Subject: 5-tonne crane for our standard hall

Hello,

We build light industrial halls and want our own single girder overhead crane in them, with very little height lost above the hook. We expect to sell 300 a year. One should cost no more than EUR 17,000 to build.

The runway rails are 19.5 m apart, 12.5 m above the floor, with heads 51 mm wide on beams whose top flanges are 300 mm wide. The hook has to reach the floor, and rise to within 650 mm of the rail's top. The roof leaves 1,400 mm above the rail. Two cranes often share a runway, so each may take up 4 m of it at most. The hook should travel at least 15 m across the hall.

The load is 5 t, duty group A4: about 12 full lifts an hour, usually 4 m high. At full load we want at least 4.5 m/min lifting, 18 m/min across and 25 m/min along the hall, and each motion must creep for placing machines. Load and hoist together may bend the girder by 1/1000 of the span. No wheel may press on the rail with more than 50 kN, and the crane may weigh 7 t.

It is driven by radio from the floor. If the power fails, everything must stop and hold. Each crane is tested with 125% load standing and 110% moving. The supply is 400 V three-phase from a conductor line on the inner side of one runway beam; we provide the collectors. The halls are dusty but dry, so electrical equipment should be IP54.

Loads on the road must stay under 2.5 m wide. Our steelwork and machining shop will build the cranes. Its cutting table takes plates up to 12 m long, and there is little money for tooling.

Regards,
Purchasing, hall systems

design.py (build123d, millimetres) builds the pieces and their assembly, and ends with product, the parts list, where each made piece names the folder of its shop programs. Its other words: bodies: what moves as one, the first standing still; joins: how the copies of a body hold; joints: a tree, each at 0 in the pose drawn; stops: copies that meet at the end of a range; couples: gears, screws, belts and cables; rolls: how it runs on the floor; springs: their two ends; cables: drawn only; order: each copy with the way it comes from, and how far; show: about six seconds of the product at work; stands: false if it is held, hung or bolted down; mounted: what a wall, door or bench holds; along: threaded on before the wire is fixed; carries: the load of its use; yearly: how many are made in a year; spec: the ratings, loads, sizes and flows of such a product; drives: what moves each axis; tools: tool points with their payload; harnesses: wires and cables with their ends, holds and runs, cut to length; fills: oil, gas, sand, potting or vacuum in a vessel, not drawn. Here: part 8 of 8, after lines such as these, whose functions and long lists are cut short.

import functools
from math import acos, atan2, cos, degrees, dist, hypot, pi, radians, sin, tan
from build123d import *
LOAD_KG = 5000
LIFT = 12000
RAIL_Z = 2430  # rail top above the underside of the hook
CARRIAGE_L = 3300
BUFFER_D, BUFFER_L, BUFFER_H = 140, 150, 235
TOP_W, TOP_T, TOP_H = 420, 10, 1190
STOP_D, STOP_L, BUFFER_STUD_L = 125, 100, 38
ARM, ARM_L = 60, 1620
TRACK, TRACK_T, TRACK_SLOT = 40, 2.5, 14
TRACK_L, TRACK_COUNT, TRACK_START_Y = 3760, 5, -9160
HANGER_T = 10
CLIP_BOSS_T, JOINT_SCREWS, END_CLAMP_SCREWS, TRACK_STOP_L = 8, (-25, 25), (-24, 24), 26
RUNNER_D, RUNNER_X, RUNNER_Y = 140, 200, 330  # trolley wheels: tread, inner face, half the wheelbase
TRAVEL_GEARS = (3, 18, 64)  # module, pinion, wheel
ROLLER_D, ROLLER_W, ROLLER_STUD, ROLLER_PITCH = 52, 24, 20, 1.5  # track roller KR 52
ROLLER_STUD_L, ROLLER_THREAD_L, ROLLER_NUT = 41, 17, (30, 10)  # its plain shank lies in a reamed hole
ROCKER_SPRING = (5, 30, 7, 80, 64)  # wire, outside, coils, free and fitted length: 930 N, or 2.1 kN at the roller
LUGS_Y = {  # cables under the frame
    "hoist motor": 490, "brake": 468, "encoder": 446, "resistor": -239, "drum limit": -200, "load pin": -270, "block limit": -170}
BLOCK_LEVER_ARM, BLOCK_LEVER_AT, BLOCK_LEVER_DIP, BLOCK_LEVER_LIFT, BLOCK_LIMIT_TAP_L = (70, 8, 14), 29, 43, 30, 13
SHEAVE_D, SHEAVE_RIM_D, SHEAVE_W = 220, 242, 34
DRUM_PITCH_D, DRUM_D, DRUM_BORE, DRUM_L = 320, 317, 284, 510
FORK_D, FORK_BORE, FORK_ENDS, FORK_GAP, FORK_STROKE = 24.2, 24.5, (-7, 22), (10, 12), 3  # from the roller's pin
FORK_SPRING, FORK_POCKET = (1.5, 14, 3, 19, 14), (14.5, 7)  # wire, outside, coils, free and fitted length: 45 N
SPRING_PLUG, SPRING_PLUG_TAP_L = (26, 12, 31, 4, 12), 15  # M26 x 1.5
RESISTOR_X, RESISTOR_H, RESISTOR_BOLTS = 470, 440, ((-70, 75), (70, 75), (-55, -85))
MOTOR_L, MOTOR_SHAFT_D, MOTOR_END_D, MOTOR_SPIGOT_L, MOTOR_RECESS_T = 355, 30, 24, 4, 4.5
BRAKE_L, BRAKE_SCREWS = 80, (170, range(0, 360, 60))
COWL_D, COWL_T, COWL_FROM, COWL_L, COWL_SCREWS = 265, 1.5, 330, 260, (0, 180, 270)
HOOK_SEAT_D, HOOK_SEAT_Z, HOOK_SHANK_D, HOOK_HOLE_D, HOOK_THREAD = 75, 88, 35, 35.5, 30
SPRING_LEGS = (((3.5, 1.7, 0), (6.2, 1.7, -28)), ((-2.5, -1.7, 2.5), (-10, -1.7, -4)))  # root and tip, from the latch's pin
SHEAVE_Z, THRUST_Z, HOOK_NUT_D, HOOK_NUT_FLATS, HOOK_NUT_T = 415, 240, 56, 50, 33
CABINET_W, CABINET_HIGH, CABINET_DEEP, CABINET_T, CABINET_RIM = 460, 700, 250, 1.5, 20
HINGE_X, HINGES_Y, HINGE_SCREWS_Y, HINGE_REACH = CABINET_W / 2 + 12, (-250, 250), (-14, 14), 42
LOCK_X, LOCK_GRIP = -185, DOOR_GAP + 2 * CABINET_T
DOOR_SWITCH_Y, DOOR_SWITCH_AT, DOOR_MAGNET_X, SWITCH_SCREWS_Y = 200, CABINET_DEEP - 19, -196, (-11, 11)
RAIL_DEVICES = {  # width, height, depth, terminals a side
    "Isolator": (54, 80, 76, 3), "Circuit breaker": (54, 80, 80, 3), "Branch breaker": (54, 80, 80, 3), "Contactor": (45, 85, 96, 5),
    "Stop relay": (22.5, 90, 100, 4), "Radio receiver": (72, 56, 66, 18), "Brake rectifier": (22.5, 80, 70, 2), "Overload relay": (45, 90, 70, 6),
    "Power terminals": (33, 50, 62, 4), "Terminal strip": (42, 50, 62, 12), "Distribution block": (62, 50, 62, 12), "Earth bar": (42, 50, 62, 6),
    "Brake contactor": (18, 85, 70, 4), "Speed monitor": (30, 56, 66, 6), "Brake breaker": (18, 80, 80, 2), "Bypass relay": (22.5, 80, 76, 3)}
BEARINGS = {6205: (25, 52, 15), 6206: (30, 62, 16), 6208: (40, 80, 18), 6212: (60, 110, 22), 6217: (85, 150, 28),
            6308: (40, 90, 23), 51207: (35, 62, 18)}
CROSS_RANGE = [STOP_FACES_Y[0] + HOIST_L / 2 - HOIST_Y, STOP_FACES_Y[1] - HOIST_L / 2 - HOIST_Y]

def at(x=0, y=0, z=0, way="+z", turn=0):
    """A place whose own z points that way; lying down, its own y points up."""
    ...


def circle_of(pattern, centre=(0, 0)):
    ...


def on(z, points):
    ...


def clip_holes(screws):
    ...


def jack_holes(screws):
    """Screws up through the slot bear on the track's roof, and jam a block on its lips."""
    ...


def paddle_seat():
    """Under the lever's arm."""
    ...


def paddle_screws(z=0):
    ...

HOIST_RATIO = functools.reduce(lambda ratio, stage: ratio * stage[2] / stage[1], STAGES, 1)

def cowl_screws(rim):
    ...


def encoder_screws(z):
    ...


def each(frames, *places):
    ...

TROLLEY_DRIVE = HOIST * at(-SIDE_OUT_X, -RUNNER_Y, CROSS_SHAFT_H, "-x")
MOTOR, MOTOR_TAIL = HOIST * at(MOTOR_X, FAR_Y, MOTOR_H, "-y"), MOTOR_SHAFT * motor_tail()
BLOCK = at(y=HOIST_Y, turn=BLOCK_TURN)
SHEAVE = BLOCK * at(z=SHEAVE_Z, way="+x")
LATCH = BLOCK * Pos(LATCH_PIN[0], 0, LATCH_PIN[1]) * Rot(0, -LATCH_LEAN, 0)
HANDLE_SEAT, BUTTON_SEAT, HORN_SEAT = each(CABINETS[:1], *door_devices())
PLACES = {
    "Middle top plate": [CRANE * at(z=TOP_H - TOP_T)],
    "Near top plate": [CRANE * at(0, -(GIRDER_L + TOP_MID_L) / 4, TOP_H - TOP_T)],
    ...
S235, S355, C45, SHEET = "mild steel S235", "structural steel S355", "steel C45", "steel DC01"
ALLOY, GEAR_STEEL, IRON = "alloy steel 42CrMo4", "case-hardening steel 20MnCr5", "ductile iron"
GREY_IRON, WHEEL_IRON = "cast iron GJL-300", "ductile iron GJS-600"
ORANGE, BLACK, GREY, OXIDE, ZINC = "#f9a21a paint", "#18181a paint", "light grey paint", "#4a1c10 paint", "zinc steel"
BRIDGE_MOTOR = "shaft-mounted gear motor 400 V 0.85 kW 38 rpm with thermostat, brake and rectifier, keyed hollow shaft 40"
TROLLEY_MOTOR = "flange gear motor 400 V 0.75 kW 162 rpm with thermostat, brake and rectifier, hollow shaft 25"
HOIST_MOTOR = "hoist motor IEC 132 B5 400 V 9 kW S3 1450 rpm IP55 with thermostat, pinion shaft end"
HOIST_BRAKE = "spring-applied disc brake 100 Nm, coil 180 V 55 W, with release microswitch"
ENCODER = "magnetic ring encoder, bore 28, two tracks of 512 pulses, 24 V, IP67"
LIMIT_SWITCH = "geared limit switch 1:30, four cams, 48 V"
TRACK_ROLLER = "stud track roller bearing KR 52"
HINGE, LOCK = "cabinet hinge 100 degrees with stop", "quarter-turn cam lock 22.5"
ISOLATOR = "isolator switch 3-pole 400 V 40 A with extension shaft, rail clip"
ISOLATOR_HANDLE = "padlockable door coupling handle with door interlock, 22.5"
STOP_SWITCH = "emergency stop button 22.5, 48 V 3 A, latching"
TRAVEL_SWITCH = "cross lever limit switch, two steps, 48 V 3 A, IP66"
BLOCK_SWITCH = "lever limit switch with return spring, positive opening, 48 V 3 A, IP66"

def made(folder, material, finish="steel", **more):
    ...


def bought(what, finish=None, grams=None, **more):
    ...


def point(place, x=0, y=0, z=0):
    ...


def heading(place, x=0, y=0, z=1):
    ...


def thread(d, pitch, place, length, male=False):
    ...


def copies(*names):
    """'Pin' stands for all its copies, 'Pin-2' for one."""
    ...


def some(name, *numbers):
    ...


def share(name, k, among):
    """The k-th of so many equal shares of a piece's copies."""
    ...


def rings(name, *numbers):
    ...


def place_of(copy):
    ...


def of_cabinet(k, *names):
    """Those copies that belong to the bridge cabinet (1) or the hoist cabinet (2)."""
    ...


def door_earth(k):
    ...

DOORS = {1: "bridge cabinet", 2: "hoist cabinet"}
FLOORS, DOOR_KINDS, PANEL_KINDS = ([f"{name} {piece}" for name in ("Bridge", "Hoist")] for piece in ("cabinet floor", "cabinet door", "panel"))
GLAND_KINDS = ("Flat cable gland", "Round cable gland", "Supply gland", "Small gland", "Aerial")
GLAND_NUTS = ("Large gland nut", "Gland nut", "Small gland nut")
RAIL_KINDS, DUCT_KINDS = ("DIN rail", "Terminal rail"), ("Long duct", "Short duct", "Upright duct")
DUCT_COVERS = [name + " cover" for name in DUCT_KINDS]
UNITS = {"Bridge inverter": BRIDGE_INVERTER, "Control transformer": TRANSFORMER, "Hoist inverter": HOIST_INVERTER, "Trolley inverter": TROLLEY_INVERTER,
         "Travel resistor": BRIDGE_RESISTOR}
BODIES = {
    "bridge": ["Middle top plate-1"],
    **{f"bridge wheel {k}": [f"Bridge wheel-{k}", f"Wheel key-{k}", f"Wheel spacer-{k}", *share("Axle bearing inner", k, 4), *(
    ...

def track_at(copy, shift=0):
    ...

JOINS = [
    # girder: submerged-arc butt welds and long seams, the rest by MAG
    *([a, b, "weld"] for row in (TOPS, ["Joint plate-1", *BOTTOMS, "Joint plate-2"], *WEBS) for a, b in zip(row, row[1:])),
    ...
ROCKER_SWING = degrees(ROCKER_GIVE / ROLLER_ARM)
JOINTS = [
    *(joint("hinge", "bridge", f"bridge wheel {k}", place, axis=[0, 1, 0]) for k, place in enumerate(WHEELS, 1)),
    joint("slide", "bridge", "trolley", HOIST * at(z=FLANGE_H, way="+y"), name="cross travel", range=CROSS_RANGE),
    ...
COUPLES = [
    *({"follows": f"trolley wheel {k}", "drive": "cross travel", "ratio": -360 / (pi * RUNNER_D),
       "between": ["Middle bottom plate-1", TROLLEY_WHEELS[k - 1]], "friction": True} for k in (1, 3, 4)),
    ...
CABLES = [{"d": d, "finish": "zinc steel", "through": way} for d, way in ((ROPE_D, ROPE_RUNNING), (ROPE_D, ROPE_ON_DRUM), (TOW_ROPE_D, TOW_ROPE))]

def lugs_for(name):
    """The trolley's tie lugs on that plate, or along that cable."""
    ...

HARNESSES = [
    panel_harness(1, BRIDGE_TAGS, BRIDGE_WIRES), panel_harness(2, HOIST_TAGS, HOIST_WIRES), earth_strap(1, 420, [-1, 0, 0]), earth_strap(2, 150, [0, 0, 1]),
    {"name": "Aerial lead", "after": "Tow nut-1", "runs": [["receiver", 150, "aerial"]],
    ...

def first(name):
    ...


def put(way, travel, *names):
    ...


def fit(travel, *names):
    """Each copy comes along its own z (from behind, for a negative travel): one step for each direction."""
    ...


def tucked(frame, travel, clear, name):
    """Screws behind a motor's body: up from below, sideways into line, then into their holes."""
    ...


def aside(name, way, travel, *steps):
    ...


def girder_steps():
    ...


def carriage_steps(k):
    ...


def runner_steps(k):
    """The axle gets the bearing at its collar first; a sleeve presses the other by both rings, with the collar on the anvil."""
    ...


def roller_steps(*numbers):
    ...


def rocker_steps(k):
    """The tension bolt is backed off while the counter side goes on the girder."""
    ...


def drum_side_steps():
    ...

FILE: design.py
def counter_side_steps():
    return [
        first("Counter side plate"), put("+x", 60, *some("Roller seat", 3, 4), "Spring lug"), *fit(30, "Striker plate-1"), *fit(-30, "Striker plate-2"),
        *fit(30, "Hoist cabinet post", "Earth stud-8"),
        put("-z", 30, *lugs_for("Counter side plate")[:len(LUGS_Y)]), put("-x", 30, *lugs_for("Counter side plate")[len(LUGS_Y):]), *fit(-40, "Gear guard-2"),
        put("+z", 30, "Limit bracket"), *fit(30, "Cross limit switch"), *fit(30, "Cross limit screw"),
        *roller_steps(3, 4), *rocker_steps(1), *rocker_steps(2), put("+x", 40, *rings("Cross bearing", 2)), *runner_steps(2), *runner_steps(4)]


def cabinet_steps(k):
    def its(*names):
        return of_cabinet(k, *names)

    earthing = its("Earth washer"), its("Earth nut")
    fixing = [step for *free, by_fan in (its("Cabinet washer"), its("Cabinet bolt"))
              for step in (*fit(50, *free), {"put": [by_fan], "path": [[-44, 0, 0], [0, -80, 0], [-280, 0, 0]]})]
    return [
        *aside(DOORS[k], "-x", 60, first(f"Cabinet shell-{k}"), put("+z", 40, f"Cabinet roof-{k}"), put("-z", 40, FLOORS[k - 1]),
               *fit(30, *its("Hinge nut"), *its("Earth stud")[::2]), *fit(30, *its(*GLAND_KINDS)), *fit(30, *its(*GLAND_NUTS)), *fit(280, *its("Panel spacer")),
               *aside(PANEL_KINDS[k - 1].lower(), "-x", 280, first(PANEL_KINDS[k - 1]), *fit(20, *its(*RAIL_KINDS, *DUCT_KINDS)),
                      *fit(80, *its("Rail screw", "Duct screw")), *fit(20, *its(*UNITS)), *fit(20, *its("Unit screw")),
                      *fit(20, *its(*RAIL_DEVICES))),
               *fit(20, *its("Panel screw")), *fit(60, *its("Filter fan", "Outlet filter")), {"put": its("Door switch"), "path": [[0, -30, 0], [-60, 0, 0]]},
               *fit(20, *its("Switch screw")[:2]),
               *({"put": [copy], "path": [[70 * v for v in heading(place_of(copy))], [-200, 0, 0]]} for copy in its("Tie mount")[:3]),
               *(step for kind in earthing for step in fit(16, *kind[::2]))),
        *fixing, *(step for kind in earthing for step in fit(16, kind[-1]))]


def door_steps(k):
    def its(*names):
        return of_cabinet(k, *names)

    return [
        {"group": f"{DOORS[k]} door", "steps": [
            first(DOOR_KINDS[k - 1]), *(step for copy in door_earth(k) for step in fit(30, copy)), *fit(-30, *its("Door seal", "Door magnet")),
            *fit(70, *its("Hinge fixed leaf", "Hinge door leaf")), *fit(60, *its("Door screw"), *its("Switch screw")[2:]),
            *fit(60, *its("Lock housing", "Lock spindle", "Isolator plate", "Stop button", "Stop button head", "Horn")),
            *fit(60, *its("Lock nut", "Device nut"), f"Tie mount-{4 * k}"), *fit(-20, *its("Lock cam")), *fit(20, *its("Cam screw"))]},
        {"put": [f"@{DOORS[k]} door"], "path": [[0, -15, 0], [-80, 0, 0]]},
        *fit(40, *its("Hinge screw"))]


def track_steps(k):
    """Each length takes its clips and carriers from its far end, and is pushed into the joint of the one before."""
    steps = []
    for track in share("C track", k, 2):
        riders = [copy for copy in copies("Track hanger", "Track joint", "Tow carrier", "Cable carrier", "End clamp", "Track stop")
                  if track_at(copy, -10 * copy.startswith("Track joint")) == track]
        riders.sort(key=lambda copy: point(place_of(copy))[1])
        hangers = [copy.replace("Track hanger", "Hanger screw") for copy in riders if copy.startswith("Track hanger")]
        steps += [*aside(track.lower(), "+y", 70, first(track), *(put("+y", TRACK_L + 100, copy) for copy in riders)), *fit(80, *hangers)]
    return steps


def block_steps():
    across = heading(SHEAVE)
    return aside(
        "hook block", "-z", 100, first("Block cheek-2"),
        *aside("hook", across, 100, first("Hook"), put(across, 30, "Latch spring"),
               {"put": ["Hook latch-1"], "path": [[18 * v for v in heading(LATCH)], [60 * v for v in across]]},
               *fit(40, "Latch rivet"), *fit(70, "Thrust housing washer", "Thrust shaft washer"), *fit(40, "Hook nut"), *fit(70, "Hook nut pin")),
        *aside("hook sheave", across, 120, first("Hook sheave"),
               *aside("sheave pin", across, 120, first("Sheave pin"), *fit(80, *rings("Sheave bearing", 1))), *fit(80, *rings("Sheave bearing", 2))),
        put(across, 100, "Block cheek-1"), *fit(90, "Block bolt"), *fit(50, "Block nut"), *fit(30, "Sheave circlip"))


ORDER = [
    *girder_steps(), *carriage_steps(1), *carriage_steps(2), *fit(20, *copies("Grease nipple")[:-2]), *fit(20, "Limit magnet", "Far limit magnet"), *fit(30, "Magnet screw"),
    *aside("collector arm", "-y", 40, first("Collector plate"), put("-y", 30, "Mast spacer"), put("-y", 30, "Collector mast"),
           *fit(30, "Supply box"), *fit(20, "Supply box screw")),
    *fit(40, "Collector bolt"), *fit(20, "Supply grommet"), *fit(30, "Travel limit switch", "Travel limit cross"), *fit(30, "Travel limit screw"),
    *aside("drum side", "+x", 700, *drum_side_steps()), *aside("counter side", "-x", 220, *counter_side_steps(), *cabinet_steps(2)),
    *fit(60, *some("Support nut", 3, 6)), put("-z", 65, "Support pin"),
    *fit(20, "Cross shaft key-3"), *fit(120, "Trolley gearmotor", "Trolley gearmotor hub"), *tucked(TROLLEY_DRIVE, 26, 40, "Gearmotor bolt"),
    *fit(80, "Cross shaft washer"), *fit(80, "Cross shaft screw"),
    *({"put": [copy], "path": [[0, 0, 100], [point(place_of(copy))[0], 0, 0]]} for copy in copies("Right stop bracket", "Left stop bracket")),
    *fit(45, "Stop bolt"), *fit(50, "Trolley buffer"), *fit(30, "Buffer nut"),
    *cabinet_steps(1),
    *aside("tow arm", "-x", 40, first("Tow foot"), *fit(20, "Tow beam"), put("-x", 20, "Tow mast"), *fit(20, "Cable rung")), *fit(40, "Tow bolt"),
    put("+z", 40, "Festoon arm"), *fit(90, "Arm screw"), *track_steps(1), *track_steps(2), *fit(20, "Clip screw"), *fit(45, "Jack screw"),
    *fit(220, "Tow finger"), *fit(40, "Tow nut"), put([0.7071, 0, 0.7071], 100, "Hoist cover"), *fit(20, "Inspection lid"), *fit(25, "Cover screw"),
    *fit(200, *DUCT_COVERS[:2]), {"put": copies(DUCT_COVERS[2]), "path": [[-30, 0, 0], [0, -40, 0], [-170, 0, 0]]},
    *door_steps(1), *fit(220, "Isolator shaft"), *fit(40, "Isolator handle"), *door_steps(2), *block_steps(),
]

# ---------------------------------------------------------------- drives: torque = 9550 x kW / rpm, times gearing and efficiency
HOIST_RPM, TROLLEY_RPM, BRIDGE_RPM = 1450, 162, 38
DRUM_TORQUE = round(9550 * 9 / HOIST_RPM * HOIST_RATIO * 0.94, -1)
TROLLEY_FORCE = round(9550 * 0.75 / TROLLEY_RPM * TRAVEL_GEARS[2] / TRAVEL_GEARS[1] * 0.9 / (RUNNER_D / 2000), -1)
TROLLEY_DRAG = 1600  # 6.2 t with the load: 1% rolling and guiding, and 0.16 m/s2
WHEEL_TORQUE = round(9550 * 0.85 / BRIDGE_RPM * 0.94, -1)
HOOK_POINT, BREATHER = point(BLOCK, z=HOOK_SEAT_Z - HOOK_SEAT_D / 2), place_of("Breather plug-1")


def seated(name, size, base, mover):
    """Coil springs that stand on one body; the k-th presses on the k-th mover."""
    return [{"copy": f"{name}-{k}", "from": [base, point(place)], "to": [f"{mover} {k}", point(place, z=size[4])]} for k, place in enumerate(PLACES[name], 1)]


def hoisting(angle):
    """The drum, and the sheaves that its rope turns."""
    return {"drum": angle, "lead sheave.turn": -angle * DRUM_PITCH_D / SHEAVE_D, "hook sheave": -angle * DRUM_PITCH_D / SHEAVE_D / 2}


product = {
    "name": "Single girder overhead crane with low headroom hoist, 5 t x 19.5 m",
    "yearly": 300,
    # Screws are 8.8, the joints' M20 10.9; those in tapped holes have a locking patch (DIN 267-27) unless a washer or nut locks them.
    # The 6217 above the oil and all ball bearings outside gear case and carriages are sealed (2RS),
    # and 42CrMo4 is bought quenched and tempered. The names leave this out
    "pieces": {
        # girder
        "Middle top plate": made("middle_top_plate", S355, ORANGE),
        "Near top plate": made("near_top_plate", S355, ORANGE),
        "Far top plate": made("far_top_plate", S355, ORANGE),
        "Lifting pad": made("lifting_pad", S355, ORANGE),
        "Diaphragm": made("diaphragm", S355, ORANGE),
        "Middle web": made("middle_web", S355, ORANGE),
        "End web": made("end_web", S355, ORANGE),
        "Web stiffener": made("web_stiffener", S355, ORANGE),
        "Middle bottom plate": made("middle_bottom_plate", S355, ORANGE),
        "Near bottom plate": made("near_bottom_plate", S355, ORANGE),
        "Far bottom plate": made("far_bottom_plate", S355, ORANGE),
        "Joint plate": made("joint_plate", S355, ORANGE),
        "End cover": made("end_cover", S355, ORANGE),
        "Right stop bracket": made("right_stop_bracket", S355, OXIDE),
        "Left stop bracket": made("left_stop_bracket", S355, OXIDE),
        "Stop bolt": bought("ISO4017 M12x30"),
        "Trolley buffer": bought("polyurethane buffer 125 x 100 with M12 stud", "#5a1a10 rubber", 800, material="rubber PU",
            threads=[thread(12, 1.75, at(), BUFFER_STUD_L, True)]),
        "Buffer nut": bought("ISO7040 M12"),
        # end carriages
        "Near carriage beam": made("near_carriage_beam", S355, ORANGE),
        "Far carriage beam": made("far_carriage_beam", S355, ORANGE),
        "Bearing pad": made("bearing_pad", S355, ORANGE),
        "Sweep plate": made("sweep_plate", S355, ORANGE),
        "Bridge buffer": bought("polyurethane buffer 140 x 150 with M16 stud", "#c8141c plastic", 1450, material="rubber PU",
            threads=[thread(16, 2, at(), BUFFER_STUD_L, True)]),
        "Bridge buffer nut": bought("ISO7040 M16"),
        "Shear disc": made("shear_disc", S355, ORANGE),
        "Bridge wheel": made("bridge_wheel", WHEEL_IRON, BLACK),
        "Driven axle": made("driven_axle", ALLOY),
        "Idle axle": made("idle_axle", ALLOY),
        "Wheel key": bought("parallel key DIN 6885 A 20 x 12 x 90", "steel", 160),
        "Drive key": bought("parallel key DIN 6885 A 12 x 8 x 90", "steel", 66),
        "Wheel spacer": made("wheel_spacer", S355),
        "Axle bearing inner": bought("BEARING 6212"),
        "Axle bearing outer": bought("BEARING 6212"),
        "Bearing housing": made("bearing_housing", C45, ZINC),
        "Axle seal": bought("shaft seal DIN 3760 A 75 x 100 x 10", "black rubber", 65, material="rubber NBR"),
        "Housing screw": bought("ISO4762 M10x25"),
        "Open bearing cap": made("open_bearing_cap", C45, ZINC),
        "Cap seal": bought("shaft seal DIN 3760 A 55 x 72 x 8", "black rubber", 28, material="rubber NBR"),
        "Closed bearing cap": made("closed_bearing_cap", C45, ZINC),
        "Cap screw": bought("ISO4762 M8x20"),
        "Grease nipple": bought("grease nipple DIN 71412 A M10x1", ZINC, 7, threads=[thread(10, 1, at(), 5.5, True)]),
        "Bridge gearmotor": bought(BRIDGE_MOTOR, BLACK, 28000),
        "Bridge gearmotor hub": bought(BRIDGE_MOTOR, "steel", 2300),
        "Bridge motor": bought(BRIDGE_MOTOR, "dark grey paint", 11000),
        "Bridge motor cowl": bought(BRIDGE_MOTOR, BLACK, 3500),
        "Axle end washer": made("axle_end_washer", S235, ZINC),
        "Axle end bolt": bought("ISO4017 M12x30"),
        "Locking washer": bought("wedge-locking washer pair DIN 25201 M12", ZINC, 2.4),
        "Torque plate": made("torque_plate", S355, ORANGE),
        "Torque ear": made("torque_ear", S355, ORANGE),
        "Torque pad": bought("rubber torque arm buffer 50 x 25", "black rubber", 55, material="rubber NR"),
        "Torque pin": bought("ISO4017 M16x130"),
        "Torque nut": bought("ISO7040 M16"),
        "Torque dowel": bought("ISO2338 16x28"),
        "Torque plate bolt": bought("ISO4017 M20x55"),
        "Bolt sleeve": made("bolt_sleeve", C45, ZINC),
        "Long joint bolt": bought("ISO4017 M20x160"),
        "Short joint bolt": bought("ISO4017 M20x80"),
        "Joint washer": bought("ISO7089 M20"),
        "Joint nut": bought("ISO4032 M20"),
        "Collector plate": made("collector_plate", S235, ZINC),
        "Mast spacer": made("mast_spacer", S235, ZINC),
        "Collector mast": made("collector_mast", S235, ZINC),
        "Collector bolt": bought("ISO4017 M8x20"),
        "Supply box": bought("surface socket for the collectors, three poles and earth, 400 V 32 A, IP67", "grey plastic", 260),
        "Supply box screw": bought("ISO4762 M5x10"),
        "Supply grommet": bought("rubber grommet 14 x 25 for an 8 mm wall", "black rubber", 7, material="rubber EPDM"),
        "Travel limit switch": bought(TRAVEL_SWITCH, "yellow plastic", 380),
        "Travel limit cross": bought(TRAVEL_SWITCH, "aluminium", 90),
        "Travel limit screw": bought("ISO4762 M6x16"),
        # festoon
        "Festoon arm": made("festoon_arm", S235, ZINC),
        "Arm screw": bought("ISO4762 M10x16"),
        "C track": bought("galvanised C-track 40 x 40 x 2.5, cut from 4 m", ZINC, 9900),
        "Track joint": bought("C-track joint clip 40", ZINC, 340, threads=[thread(6, 1, hole, CLIP_BOSS_T) for hole in clip_holes(JOINT_SCREWS)]),
        "Track hanger": bought("C-track hanger clip 40", ZINC, 330,
            threads=[thread(8, 1.25, at(y=TRACK / 2 + HANGER_T, way="+y"), HANGER_T), thread(6, 1, *clip_holes([0]), CLIP_BOSS_T)]),
        "Hanger screw": bought("ISO4762 M8x12"),
        "Clip screw": bought("ISO4017 M6x12"),
        "Track stop": bought("C-track end stop clip 40", "black plastic", 60, threads=[thread(6, 1, *jack_holes([0]), TRACK - 2 * TRACK_T)]),
        "Jack screw": bought("ISO4017 M6x45"),
        "End clamp": bought("C-track end clamp with flat cable saddle", ZINC, 450,
            threads=[thread(6, 1, hole, TRACK - 2 * TRACK_T) for hole in jack_holes(END_CLAMP_SCREWS)]),
        "Cable carrier": bought("C-track cable trolley on ball bearings with flat cable saddle", ZINC, 540),
        "Tow carrier": bought("C-track lead trolley on ball bearings with flat cable saddle", ZINC, 760),
        "Conduit": made("conduit", S235, ORANGE),
        "Conduit bush": bought("rubber conduit end bush 25 for an 11 mm cable", "black rubber", 6, material="rubber EPDM"),
        "Tie strip": made("tie_strip", S235, ORANGE),
        "Tie lug": made("tie_lug", S235, BLACK),
        "Grommet": bought("rubber grommet 11 x 22 for an 8 mm wall", "black rubber", 6, material="rubber EPDM"),
        "Tow foot": made("tow_foot", S235, ZINC),
        "Tow beam": made("tow_beam", S235, ZINC),
        "Tow mast": made("tow_mast", S235, ZINC),
        "Cable rung": made("cable_rung", S235, ZINC),
        "Tow finger": made("tow_finger", S235, ZINC),
        "Tow nut": bought("ISO7040 M16"),
        "Tow bolt": bought("ISO4017 M10x30"),
        # trolley
        "Drum side plate": made("drum_side_plate", S355, BLACK),
        "Counter side plate": made("counter_side_plate", S355, BLACK),
        "Near end plate": made("near_end_plate", S355, BLACK),
        "Far end plate": made("far_end_plate", S355, BLACK),
        "Bulkhead": made("bulkhead", S355, BLACK),
        "Torsion box": made("torsion_box", S355, BLACK),
        "Tie bar": made("tie_bar", S235, BLACK),
        "Cover lug": made("cover_lug", S235, BLACK),
        "Cross plate": made("cross_plate", S355, BLACK),
        "Anchor plate": made("anchor_plate", S355, BLACK),
        "Keel plate": made("keel_plate", S355, BLACK),
        "Rope keeper rod": made("rope_keeper_rod", S235, BLACK),
        "Striker plate": made("striker_plate", S355, BLACK),
        "Roller seat": made("roller_seat", S355, BLACK),
        "Rocker": made("rocker", S355, BLACK),
        "Rocker bush": bought("wrapped plain bearing bush ISO 3547 20 x 23 x 30, PTFE lined", "bronze", 22, material="phosphor bronze"),
        "Rocker washer": bought("ISO7089 M20"),
        "Rocker bolt": made("rocker_bolt", ALLOY, ZINC),
        "Spigot screw": bought("ISO4762 M12x16"),
        "Rocker spring": made("rocker_spring", "spring steel", "blackened steel"),
        "Spring plate": made("spring_plate", C45, ZINC),
        "Spring lug": made("spring_lug", S355, BLACK),
        "Tension bolt": bought("ISO4017 M12x60"),
        "Tension nut": bought("ISO4032 M12"),
        "Gear guard": made("gear_guard", S235, BLACK),
        "Limit bracket": made("limit_bracket", S235, BLACK),
        "Cross limit switch": bought("bistable magnetic proximity switch, one contact, 48 V 1 A, range 30, IP67", "black plastic", 220),
        "Cross limit screw": bought("ISO4762 M6x16"),
        "Magnet boss": made("magnet_boss", S235, ORANGE),
        "Limit magnet": bought("actuating magnet 40 x 14 in a plastic case, north pole out", "red plastic", 60),
        "Far limit magnet": bought("actuating magnet 40 x 14 in a plastic case, south pole out", "red plastic", 60),
        "Magnet screw": bought("ISO4762 M8x20"),
        "Block limit switch": bought(BLOCK_SWITCH, BLACK, 320),
        "Block limit lever": bought(BLOCK_SWITCH, "aluminium", 45,
            threads=[thread(5, 0.8, place, BLOCK_LEVER_ARM[1]) for place in each([paddle_seat()], *paddle_screws())]),
        "Limit paddle": made("limit_paddle", "aluminium 5052-H32", "aluminium"),
        "Paddle screw": bought("ISO4762 M5x10"),
        "Block limit screw": bought("ISO4762 M5x25"),
        "Roller stud": bought(TRACK_ROLLER, "steel", 230,
            threads=[thread(ROLLER_STUD, ROLLER_PITCH, at(z=ROLLER_THREAD_L - ROLLER_STUD_L), ROLLER_THREAD_L, True)]),
        "Track roller": bought(TRACK_ROLLER, "steel", 230),
        "Roller nut": bought("ISO4035 M20x1.5"),
        "Support shaft": made("support_shaft", ALLOY, ZINC),
        "Support nut": bought("ISO4032 M48"),
        "Support pin": bought("slotted spring pin ISO 8752 6 x 60", "blackened steel", 8, material="spring steel"),
        "Geared trolley wheel": made("geared_trolley_wheel", ALLOY),
        "Plain trolley wheel": made("plain_trolley_wheel", ALLOY),
        "Stub axle": made("stub_axle", ALLOY),
        "Trolley bearing inner": bought("BEARING 6208"),
        "Trolley bearing outer": bought("BEARING 6208"),
        "Stub circlip": bought("circlip DIN 471 40", "blackened steel", 6, material="spring steel", flexible=True),
        "Stub washer": bought("ISO7089 M30"),
        "Stub nut": bought("ISO7040 M30"),
        "Cross shaft": made("cross_shaft", C45),
        "Cross shaft key": bought("parallel key DIN 6885 A 8 x 7 x 36", "steel", 15),
        "Travel pinion": made("travel_pinion", ALLOY),
        "Pinion set screw": bought("ISO4026 M6x8"),
        "Cross bearing inner": bought("BEARING 6205"),
        "Cross bearing outer": bought("BEARING 6205"),
        "Trolley gearmotor": bought(TROLLEY_MOTOR, BLACK, 19000),
        "Trolley gearmotor hub": bought(TROLLEY_MOTOR, "steel", 800),
        "Gearmotor bolt": bought("ISO4017 M8x25"),
        "Cross shaft screw": bought("ISO4762 M10x25"),
        "Cross shaft washer": bought("wedge-locking washer pair DIN 25201 M10", ZINC, 1.8),
        "Hoist cover": made("hoist_cover", SHEET, "#d4d8de paint"),
        "Inspection lid": made("inspection_lid", SHEET, "#d8c020 paint"),
        "Cover screw": bought("ISO7380 M6x12"),
        # drum
        "Drum tube": made("drum_tube", S355),
        "Drum disc": made("drum_disc", S355),
        "Drum shaft": made("drum_shaft", S355),
        "Rope clamp": made("rope_clamp", C45, ZINC),
        "Rope clamp bolt": bought("ISO4017 M12x35"),
        "Drum bearing inner": bought("BEARING 6212"),
        "Drum bearing outer": bought("BEARING 6212"),
        "Drum bearing housing": made("drum_bearing_housing", C45, ZINC),
        "Drum housing bolt": bought("ISO4017 M10x30"),
        "Geared limit switch": bought(LIMIT_SWITCH, "yellow plastic", 750),
        "Limit switch shaft": bought(LIMIT_SWITCH, "steel", 50),
        "Limit switch screw": bought("ISO4762 M6x16"),
        "Rope guide": made("rope_guide", "PA6 cast", "black plastic"),
        "Rope guide cap": made("rope_guide_cap", "PA6 cast", "black plastic"),
        "Guide screw": bought("ISO4762 M6x65"),
        "Guide washer": bought("ISO7089 M6"),
        "Guide nut": bought("ISO7040 M6"),
        "Roller fork": made("roller_fork", "free-cutting steel 11SMnPb30", ZINC),
        "Pressure roller": made("pressure_roller", "acetal (POM)", "white plastic"),
        "Roller pin": bought("ISO2338 5x32"),
        "Fork spring": made("fork_spring", "spring steel", "blackened steel"),
        "Spring plug": bought("screw plug M26x1.5 with collar and hexagon socket", ZINC, 62, threads=[thread(SPRING_PLUG[0], 1.5, at(), SPRING_PLUG[1], True)]),
        "Guide bar": made("guide_bar", C45, ZINC),
        "Guide bar bolt": bought("ISO4017 M10x35"),
        "Braking resistor": bought("braking resistor 40 ohm, 4.5 kW for 150 s and 20% of the time, with thermal contact, closed ribbed case IP54", "aluminium", 18000,
            threads=[thread(12, 1.75, at(x, -h, 0, "-z"), 20) for x, h in RESISTOR_BOLTS]),
        "Resistor bolt": bought("ISO4017 M12x30"),
        # hoist gearbox and motor
        "Gear case": made("gear_case", GREY_IRON, BLACK),
        "Case screw": bought("ISO4762 M8x25"),
        "Output seal": bought("shaft seal DIN 3760 A 100 x 120 x 10", "black rubber", 70, material="rubber NBR"),
        "Input seal": bought("shaft seal DIN 3760 A 55 x 72 x 8", "black rubber", 28, material="rubber NBR"),
        "Output bearing inner": bought("BEARING 6217"),
        "Output bearing outer": bought("BEARING 6217"),
        "Bearing retainer": made("bearing_retainer", S235),
        "Retainer screw": bought("ISO7380 M6x16"),
        "Output gear": made("output_gear", GEAR_STEEL),
        "Output gear circlip": bought("circlip DIN 471 70", "blackened steel", 22, material="spring steel", flexible=True),
        "Slow pinion shaft": made("slow_pinion_shaft", GEAR_STEEL),
        "Second gear": made("second_gear", GEAR_STEEL),
        "Second gear key": bought("parallel key DIN 6885 A 14 x 9 x 32", "steel", 29),
        "Slow bearing inner": bought("BEARING 6308"),
        "Slow bearing outer": bought("BEARING 6308"),
        "Fast pinion shaft": made("fast_pinion_shaft", GEAR_STEEL),
        "First gear": made("first_gear", GEAR_STEEL),
        "First gear key": bought("parallel key DIN 6885 A 10 x 8 x 28", "steel", 16),
        "Fast bearing inner": bought("BEARING 6206"),
        "Fast bearing outer": bought("BEARING 6206"),
        "Motor pinion": made("motor_pinion", GEAR_STEEL),
        "Motor key": bought("parallel key DIN 6885 A 8 x 7 x 22", "steel", 9),
        "Motor pinion circlip": bought("circlip DIN 471 24", "blackened steel", 2, material="spring steel", flexible=True),
        "Case dowel": bought("ISO2338 10x24"),
        "Frame dowel": bought("ISO2338 12x28"),
        "Gear case gasket": made("gear_case_gasket", "rubber NBR", "black rubber"),
        "Gear case lid": made("gear_case_lid", GREY_IRON, BLACK),
        "Case bolt": bought("ISO4762 M12x180"),
        "Lid screw": bought("ISO4762 M12x40"),
        "Oil plug": bought("screw plug DIN 908 M16x1.5 with seal", ZINC, 20, threads=[thread(16, 1.5, at(), 10, True)]),
        "Breather plug": bought("breather plug M16x1.5 with seal", "brass", 30, threads=[thread(16, 1.5, at(), 10, True)]),
        "Hoist motor": bought(HOIST_MOTOR, BLACK, 66000,
            threads=[*(thread(8, 1.25, place, 22) for place in on(MOTOR_L, circle_of(BRAKE_SCREWS))), *(thread(6, 1, place, 16) for place in cowl_screws(COWL_FROM))]),
        "Hoist motor shaft": bought(HOIST_MOTOR, "steel", 3200),
        "Seal sleeve": made("seal_sleeve", ALLOY),
        "Motor bolt": bought("ISO4017 M12x30"),
        "Hoist brake": bought(HOIST_BRAKE, ZINC, 11000, threads=[thread(5, 0.8, place, 10) for place in encoder_screws(BRAKE_L)]),
        "Brake disc": bought(HOIST_BRAKE, "steel", 900),
        "Motor fan": bought("motor fan 220 for frame 132", "black plastic", 300, material="PP"),
        "Brake screw": bought("ISO4762 M8x100"),
        "Brake key": bought("parallel key DIN 6885 A 8 x 7 x 32", "steel", 13),
        "Brake circlip": bought("circlip DIN 471 28", "blackened steel", 3, material="spring steel", flexible=True),
        "Encoder head": bought(ENCODER, "black plastic", 60),
        "Encoder ring": bought(ENCODER, "steel", 120),
        "Encoder screw": bought("ISO4762 M5x10"),
        "Fan key": bought("parallel key DIN 6885 A 8 x 7 x 22", "steel", 9),
        "Fan circlip": bought("circlip DIN 471 24", "blackened steel", 2, material="spring steel", flexible=True),
        "Fan cowl": made("fan_cowl", SHEET, BLACK),
        "Cowl screw": bought("ISO7380 M6x12"),
        "Cowl grommet": bought("rubber grommet 8 x 14 for a 1.5 mm wall", "black rubber", 2, material="rubber EPDM"),
        # reeving and hook block
        "Lead sheave": made("lead_sheave", WHEEL_IRON, BLACK),
        "Lead sheave bush": made("lead_sheave_bush", "bronze CuSn12", "bronze"),
        "Lead sheave wiper": bought("shaft seal DIN 3760 A 70 x 85 x 8", "black rubber", 30, material="rubber NBR"),
        "Lead axle": made("lead_axle", ALLOY, "chrome"),
        "Axle keeper": made("axle_keeper", S235, ZINC),
        "Keeper bolt": bought("ISO4017 M10x20"),
        "Load pin": bought("load measuring pin 30 mm, 50 kN, 4-20 mA", "stainless steel", 950),
        "Wedge socket": bought("wedge socket EN 13411-6 for 11 mm rope", ZINC, 2600),
        "Block cheek": made("block_cheek", IRON, "#f0b820 paint"),
        "Block bolt": bought("ISO4762 M12x70"),
        "Block nut": bought("ISO7040 M12"),
        "Hook sheave": made("hook_sheave", WHEEL_IRON, BLACK),
        "Sheave pin": made("sheave_pin", ALLOY),
        "Sheave bearing inner": bought("BEARING 6212"),
        "Sheave bearing outer": bought("BEARING 6212"),
        "Sheave circlip": bought("circlip DIN 471 40", "blackened steel", 6, material="spring steel", flexible=True),
        "Thrust housing washer": bought("thrust ball bearing 51207", "steel", 110),
        "Thrust shaft washer": bought("thrust ball bearing 51207", "steel", 110),
        "Hook": made("hook", "alloy steel 34CrNiMo6", OXIDE,
            threads=[thread(HOOK_THREAD, 3.5, at(z=THRUST_Z + BEARINGS[51207][2] + HOOK_NUT_T), HOOK_NUT_T, True)]),
        "Hook nut": made("hook_nut", ALLOY, threads=[thread(HOOK_THREAD, 3.5, at(z=HOOK_NUT_T), HOOK_NUT_T)]),
        "Hook nut pin": bought("slotted spring pin ISO 8752 6 x 50", "blackened steel", 7, material="spring steel"),
        "Hook latch": made("hook_latch", SHEET, ZINC),
        "Latch rivet": bought("RIVET 4x20"),
        "Latch spring": bought("torsion spring 1 x 8, four coils", "steel", 1, material="stainless spring steel 301", flexible=True),
        # cabinets
        "Bridge cabinet post": made("cabinet_post", S235, ORANGE),
        "Hoist cabinet post": made("cabinet_post", S235, BLACK),
        "Cabinet shell": made("cabinet_shell", SHEET, GREY),
        "Cabinet roof": made("cabinet_roof", SHEET, GREY),
        "Bridge cabinet floor": made("bridge_cabinet_floor", SHEET, GREY),
        "Hoist cabinet floor": made("hoist_cabinet_floor", SHEET, GREY),
        "Bridge cabinet door": made("bridge_cabinet_door", SHEET, GREY),
        "Hoist cabinet door": made("hoist_cabinet_door", SHEET, GREY),
        "Door seal": made("door_seal", "foam", "black rubber"),
        "Hinge fixed leaf": bought(HINGE, BLACK, 90),
        "Hinge door leaf": bought(HINGE, BLACK, 70, threads=[thread(5, 0.8, at(-HINGE_REACH, y, CABINET_T, "-z"), 8) for y in HINGE_SCREWS_Y]),
        "Door screw": bought("ISO7380 M5x8"),
        "Hinge screw": bought("ISO4762 M5x25"),
        "Hinge nut": bought("weld nut DIN 929 M5", "steel", 2, threads=[thread(5, 0.8, at(z=4), 4)]),
        "Lock housing": bought(LOCK, "chrome", 35, threads=[thread(22, 1.5, at(), 14, True)]),
        "Lock spindle": bought(LOCK, "chrome", 20, threads=[thread(5, 0.8, at(z=-LOCK_GRIP - 4, way="-z"), 12)]),
        "Lock nut": bought("flat nut M22x1.5", ZINC, 9, threads=[thread(22, 1.5, at(z=5), 5)]),
        "Lock cam": bought("ramped cam 36 for an 8 mm square", ZINC, 22),
        "Cam screw": bought("ISO7380 M5x8"),
        "Filter fan": bought("filter fan 48 V 7 W, 60 m3/h, IP54, cut-out 125", "grey plastic", 550),
        "Outlet filter": bought("outlet filter vent IP54, cut-out 125", "grey plastic", 160, material="ABS V0"),
        "Door switch": bought("coded magnetic door interlock switch 48 V 0.5 A", "red plastic", 60,
            threads=[thread(5, 0.8, at(y, 0, 0, "-z"), 9) for y in SWITCH_SCREWS_Y]),
        "Door magnet": bought("coded actuating magnet", "red plastic", 25, threads=[thread(5, 0.8, at(0, y), 9) for y in SWITCH_SCREWS_Y]),
        "Switch screw": bought("ISO7380 M5x8"),
        "Isolator plate": bought(ISOLATOR_HANDLE, "yellow plastic", 45, threads=[thread(22, 1.5, at(), 10, True)]),
        "Isolator handle": bought(ISOLATOR_HANDLE, "red plastic", 35),
        "Stop button": bought(STOP_SWITCH, "yellow plastic", 30, threads=[thread(22, 1.5, at(), 14, True)]),
        "Stop button head": bought(STOP_SWITCH, "red plastic", 12),
        "Horn": bought("panel horn 48 V 2 W, 100 dB, 22.5", "black plastic", 70, threads=[thread(22, 1.5, at(), 14, True)]),
        "Device nut": bought("flat nut M22x1.5", ZINC, 9, threads=[thread(22, 1.5, at(z=5), 5)]),
        "Earth stud": bought("flanged earth weld stud M6 x 12", "steel", 5, threads=[thread(6, 1, at(z=14), 12, True)]),
        "Earth washer": bought("lock washer DIN 7980 6", ZINC, 0.6),
        "Earth nut": bought("ISO4032 M6"),
        "Tie mount": bought("self-adhesive cable tie mount 19 x 19", "white plastic", 1, material="PA6"),
        "Flat cable gland": bought("flat cable gland M40", "grey plastic", 55, material="PA6", threads=[thread(40, 1.5, at(), 10, True)]),
        "Round cable gland": bought("screen-contact cable gland M25", "nickel", 70, material="brass", threads=[thread(25, 1.5, at(), 10, True)]),
        "Supply gland": bought("cable gland M25", "grey plastic", 22, material="PA6", threads=[thread(25, 1.5, at(), 10, True)]),
        "Small gland": bought("cable gland M16", "grey plastic", 9, material="PA6", threads=[thread(16, 1.5, at(), 10, True)]),
        "Aerial": bought("stub aerial 868 MHz on an M16 bulkhead base, SMA", "black plastic", 40, threads=[thread(16, 1.5, at(), 10, True)]),
        "Large gland nut": bought("gland lock nut M40x1.5", "grey plastic", 7, material="PA6", threads=[thread(40, 1.5, at(z=6), 6)]),
        "Gland nut": bought("gland lock nut M25x1.5", "nickel", 18, material="brass", threads=[thread(25, 1.5, at(z=6), 6)]),
        "Small gland nut": bought("gland lock nut M16x1.5", "grey plastic", 2, material="PA6", threads=[thread(16, 1.5, at(z=5), 5)]),
        "Panel spacer": made("panel_spacer", S235, GREY),
        "Bridge panel": made("bridge_panel", "galvanised steel DX51D", ZINC),
        "Hoist panel": made("hoist_panel", "galvanised steel DX51D", ZINC),
        "Panel screw": bought("ISO4762 M8x12"),
        "Cabinet washer": bought("ISO7089 M8"),
        "Cabinet bolt": bought("ISO4762 M8x20"),
        "DIN rail": bought("DIN rail 35 x 7.5, 144 long", ZINC, 49),
        "Terminal rail": bought("DIN rail 35 x 7.5, 380 long", ZINC, 130),
        "Long duct": bought("slotted wiring duct 40 x 80, 346 long", "grey plastic", 100, material="PVC"),
        "Short duct": bought("slotted wiring duct 40 x 80, 146 long", "grey plastic", 42, material="PVC"),
        "Upright duct": bought("slotted wiring duct 40 x 80, 455 long", "grey plastic", 125, material="PVC"),
        "Long duct cover": bought("wiring duct cover 40, 346 long", "grey plastic", 42, material="PVC"),
        "Short duct cover": bought("wiring duct cover 40, 146 long", "grey plastic", 18, material="PVC"),
        "Upright duct cover": bought("wiring duct cover 40, 455 long", "grey plastic", 55, material="PVC"),
        "Duct screw": bought("ISO7380 M5x8"),
        "Rail screw": bought("ISO7380 M5x8"),
        "Bridge inverter": bought("inverter 400 V 2.2 kW with chopper, release relay and safe torque off", "dark grey plastic", 1600),
        "Control transformer": bought("fused control transformer 400/48 V 160 VA with earthing link", "dark grey paint", 2900),
        "Hoist inverter": bought("hoist inverter 400 V 11 kW with chopper, encoder and brake feedback inputs, release relay and safe torque off", "dark grey plastic", 5200),
        "Trolley inverter": bought("inverter 400 V 0.75 kW with chopper, release relay and safe torque off", "dark grey plastic", 1100),
        "Travel resistor": bought("aluminium-clad braking resistor 300 ohm 100 W, self-protecting", "aluminium", 320),
        "Unit screw": bought("ISO4762 M5x10"),
        "Isolator": bought(ISOLATOR, "grey plastic", 250),
        "Isolator shaft": bought(ISOLATOR, ZINC, 60),
        "Branch breaker": bought("circuit breaker 3-pole 400 V C10, rail clip", "white plastic", 360),
        "Circuit breaker": bought("circuit breaker 3-pole 400 V C25, rail clip", "white plastic", 360),
        "Contactor": bought("contactor 3-pole 400 V 32 A, coil 48 V, rail clip", "grey plastic", 380),
        "Brake contactor": bought("contactor 2-pole 400 V 20 A, coil 48 V, rail clip", "grey plastic", 130),
        "Speed monitor": bought("overspeed relay 48 V with encoder supply and pulse outputs, rail clip", "yellow plastic", 170),
        "Brake breaker": bought("compact circuit breaker 2-pole 400 V C2, rail clip", "white plastic", 130),
        "Bypass relay": bought("relay with force-guided contacts, 1 NO and 1 NC, coil 48 V, rail clip", "grey plastic", 90),
        "Stop relay": bought("two-channel emergency stop relay 48 V, rail clip", "yellow plastic", 190),
        "Radio receiver": bought("crane radio receiver 48 V, three two-step motions, start, horn, keyed bypass and two stop contacts, rail clip", "grey plastic", 600),
        "Brake rectifier": bought("brake rectifier 400 V to 180 V 1 A, rail clip", "black plastic", 90),
        "Overload relay": bought("load limiter 48 V for a 4-20 mA load pin, rail clip", "grey plastic", 200),
        "Power terminals": bought("terminal block 3 x 6 mm2 and earth, 800 V 41 A, rail clip", "grey plastic", 70),
        "Terminal strip": bought("terminal strip 12 x 1.5 mm2, 500 V 17 A, rail clip", "grey plastic", 65),
        "Distribution block": bought("terminal block, bridged in 5 and 7 ways, 2.5 mm2, rail clip", "blue plastic", 105),
        "Earth bar": bought("earth terminal block 6 x 6 mm2, rail clip", "#8fb820 plastic", 130),
    },
    "bodies": BODIES,
    "joins": JOINS,
    "joints": JOINTS,
    "couples": COUPLES,

    "stops": [{"joint": "cross travel", "at": CROSS_RANGE[0], "between": ["Near end plate-1", "Trolley buffer-1"]},
              {"joint": "cross travel", "at": CROSS_RANGE[1], "between": ["Far end plate-1", "Trolley buffer-3"]},
              {"joint": "latch", "at": 0, "between": ["Hook latch-1", "Hook-1"]},
              *({"joint": f"rocker {k}", "at": -ROCKER_SWING, "between": [f"Roller nut-{k + 4}", "Counter side plate-1"]} for k in (1, 2)),
              *({"joint": f"rocker {k}", "at": 0, "between": [f"Track roller-{k + 4}", "Middle bottom plate-1"]} for k in (1, 2)),
              *({"joint": f"roller fork {k}", "at": end, "between": [f"Roller pin-{k}", "Rope guide cap-1"]} for k in (1, 2) for end in (0, FORK_STROKE))],
    "springs": [{"copy": "Latch spring-1", "from": ["hook", point(LATCH, *SPRING_LEGS[1][1])], "to": ["latch", point(LATCH, *SPRING_LEGS[0][1])]},
                *seated("Rocker spring", ROCKER_SPRING, "trolley", "rocker"), *seated("Fork spring", FORK_SPRING, "rope guide", "roller fork")],
    # long travel: the bridge rolls on the building's runway, whose rails' top is at RAIL_Z
    "rolls": {"along": [1, 0, 0], "wheels": [[f"bridge wheel {k}", f"Bridge wheel-{k}"] for k in (1, 2, 3, 4)]},
    "stands": False,
    "mounted": copies("Bridge wheel"),  # nothing is bolted down: the wheels stand on the runway's rails
    "drives": [
        {"joint": "drum", "by": copies("Hoist motor", "Hoist motor shaft"), "rated": DRUM_TORQUE, "peak": 1.5 * DRUM_TORQUE,
         "speed": round(6 * HOIST_RPM / HOIST_RATIO, 1), "brake": True},
        {"joint": "cross travel", "by": copies("Trolley gearmotor", "Trolley gearmotor hub"), "rated": TROLLEY_FORCE, "peak": 1.5 * TROLLEY_FORCE,
         "speed": round(TROLLEY_RPM * TRAVEL_GEARS[1] / TRAVEL_GEARS[2] * pi * RUNNER_D / 60), "brake": True},
        *({"joint": f"bridge wheel {k}", "by": [f"Bridge gearmotor-{k}", f"Bridge gearmotor hub-{k}"], "rated": WHEEL_TORQUE, "peak": 1.5 * WHEEL_TORQUE,
           "speed": 6 * BRIDGE_RPM, "brake": True} for k in (1, 2))],
    "tools": [{"on": "Hook-1", "at": HOOK_POINT, "payload_kg": LOAD_KG}],
    "carries": [{"on": ["Hook-1"], "newtons": round(9.81 * LOAD_KG)}],
    "fills": [{"in": "Gear case-1", "of": "mineral oil", "litres": 10}],  # up to the level plug
    "cables": CABLES,
    "harnesses": HARNESSES,
    "order": ORDER,
    "show": [{"move": hoisting(-1100), "seconds": 1.5},
             {"move": {"cross travel": 6000, "roll": -2000}, "seconds": 2},
             {"move": {"cross travel": -5000, "roll": 1000}, "seconds": 2.5},
             {"move": {**hoisting(0), "swivel": 180}, "seconds": 1.5}],
    "spec": {"size": [CARRIAGE_L + 2 * BUFFER_L, 19900, RAIL_Z + TOP_H + ARM],
             "mates": [*([wheel, "P24 rail"] for wheel in copies("Bridge wheel")),
                       ["Far end plate-1", "IEC 132 B5 bell", point(MOTOR), heading(MOTOR)], ["Cross shaft-1", "keyed shaft 25"],
                       *([axle, "keyed shaft 40"] for axle in copies("Driven axle")),
                       ["Bridge cabinet door-1", "22 hole", point(BUTTON_SEAT), heading(BUTTON_SEAT)]],
             "work": [{"drive": "drum", "by": "motor", "out": "lift", "travel": LIFT, "newtons": round(9.81 * LOAD_KG), "rated": 1000 * DRUM_TORQUE},
                      {"drive": "cross travel", "by": "motor", "out": "cross travel", "travel": CROSS_RANGE[1] - CROSS_RANGE[0], "newtons": TROLLEY_DRAG,
                       "rated": TROLLEY_FORCE}],
             "loads": [{"on": "Hook-1", "newtons": round(9.81 * LOAD_KG), "way": [0, 0, -1], "at": HOOK_POINT}],
             "flows": [{"of": "air", "bar": 0.1, "in": point(BREATHER, z=-8), "out": point(BREATHER, 4, 0, 12), "bore": 1.5}],  # the gear case breathes
             "grams": 5700000,
             "volts": 400, "watts": 12000, "ip": 54},  # of cabinets, motors and braking resistor
}
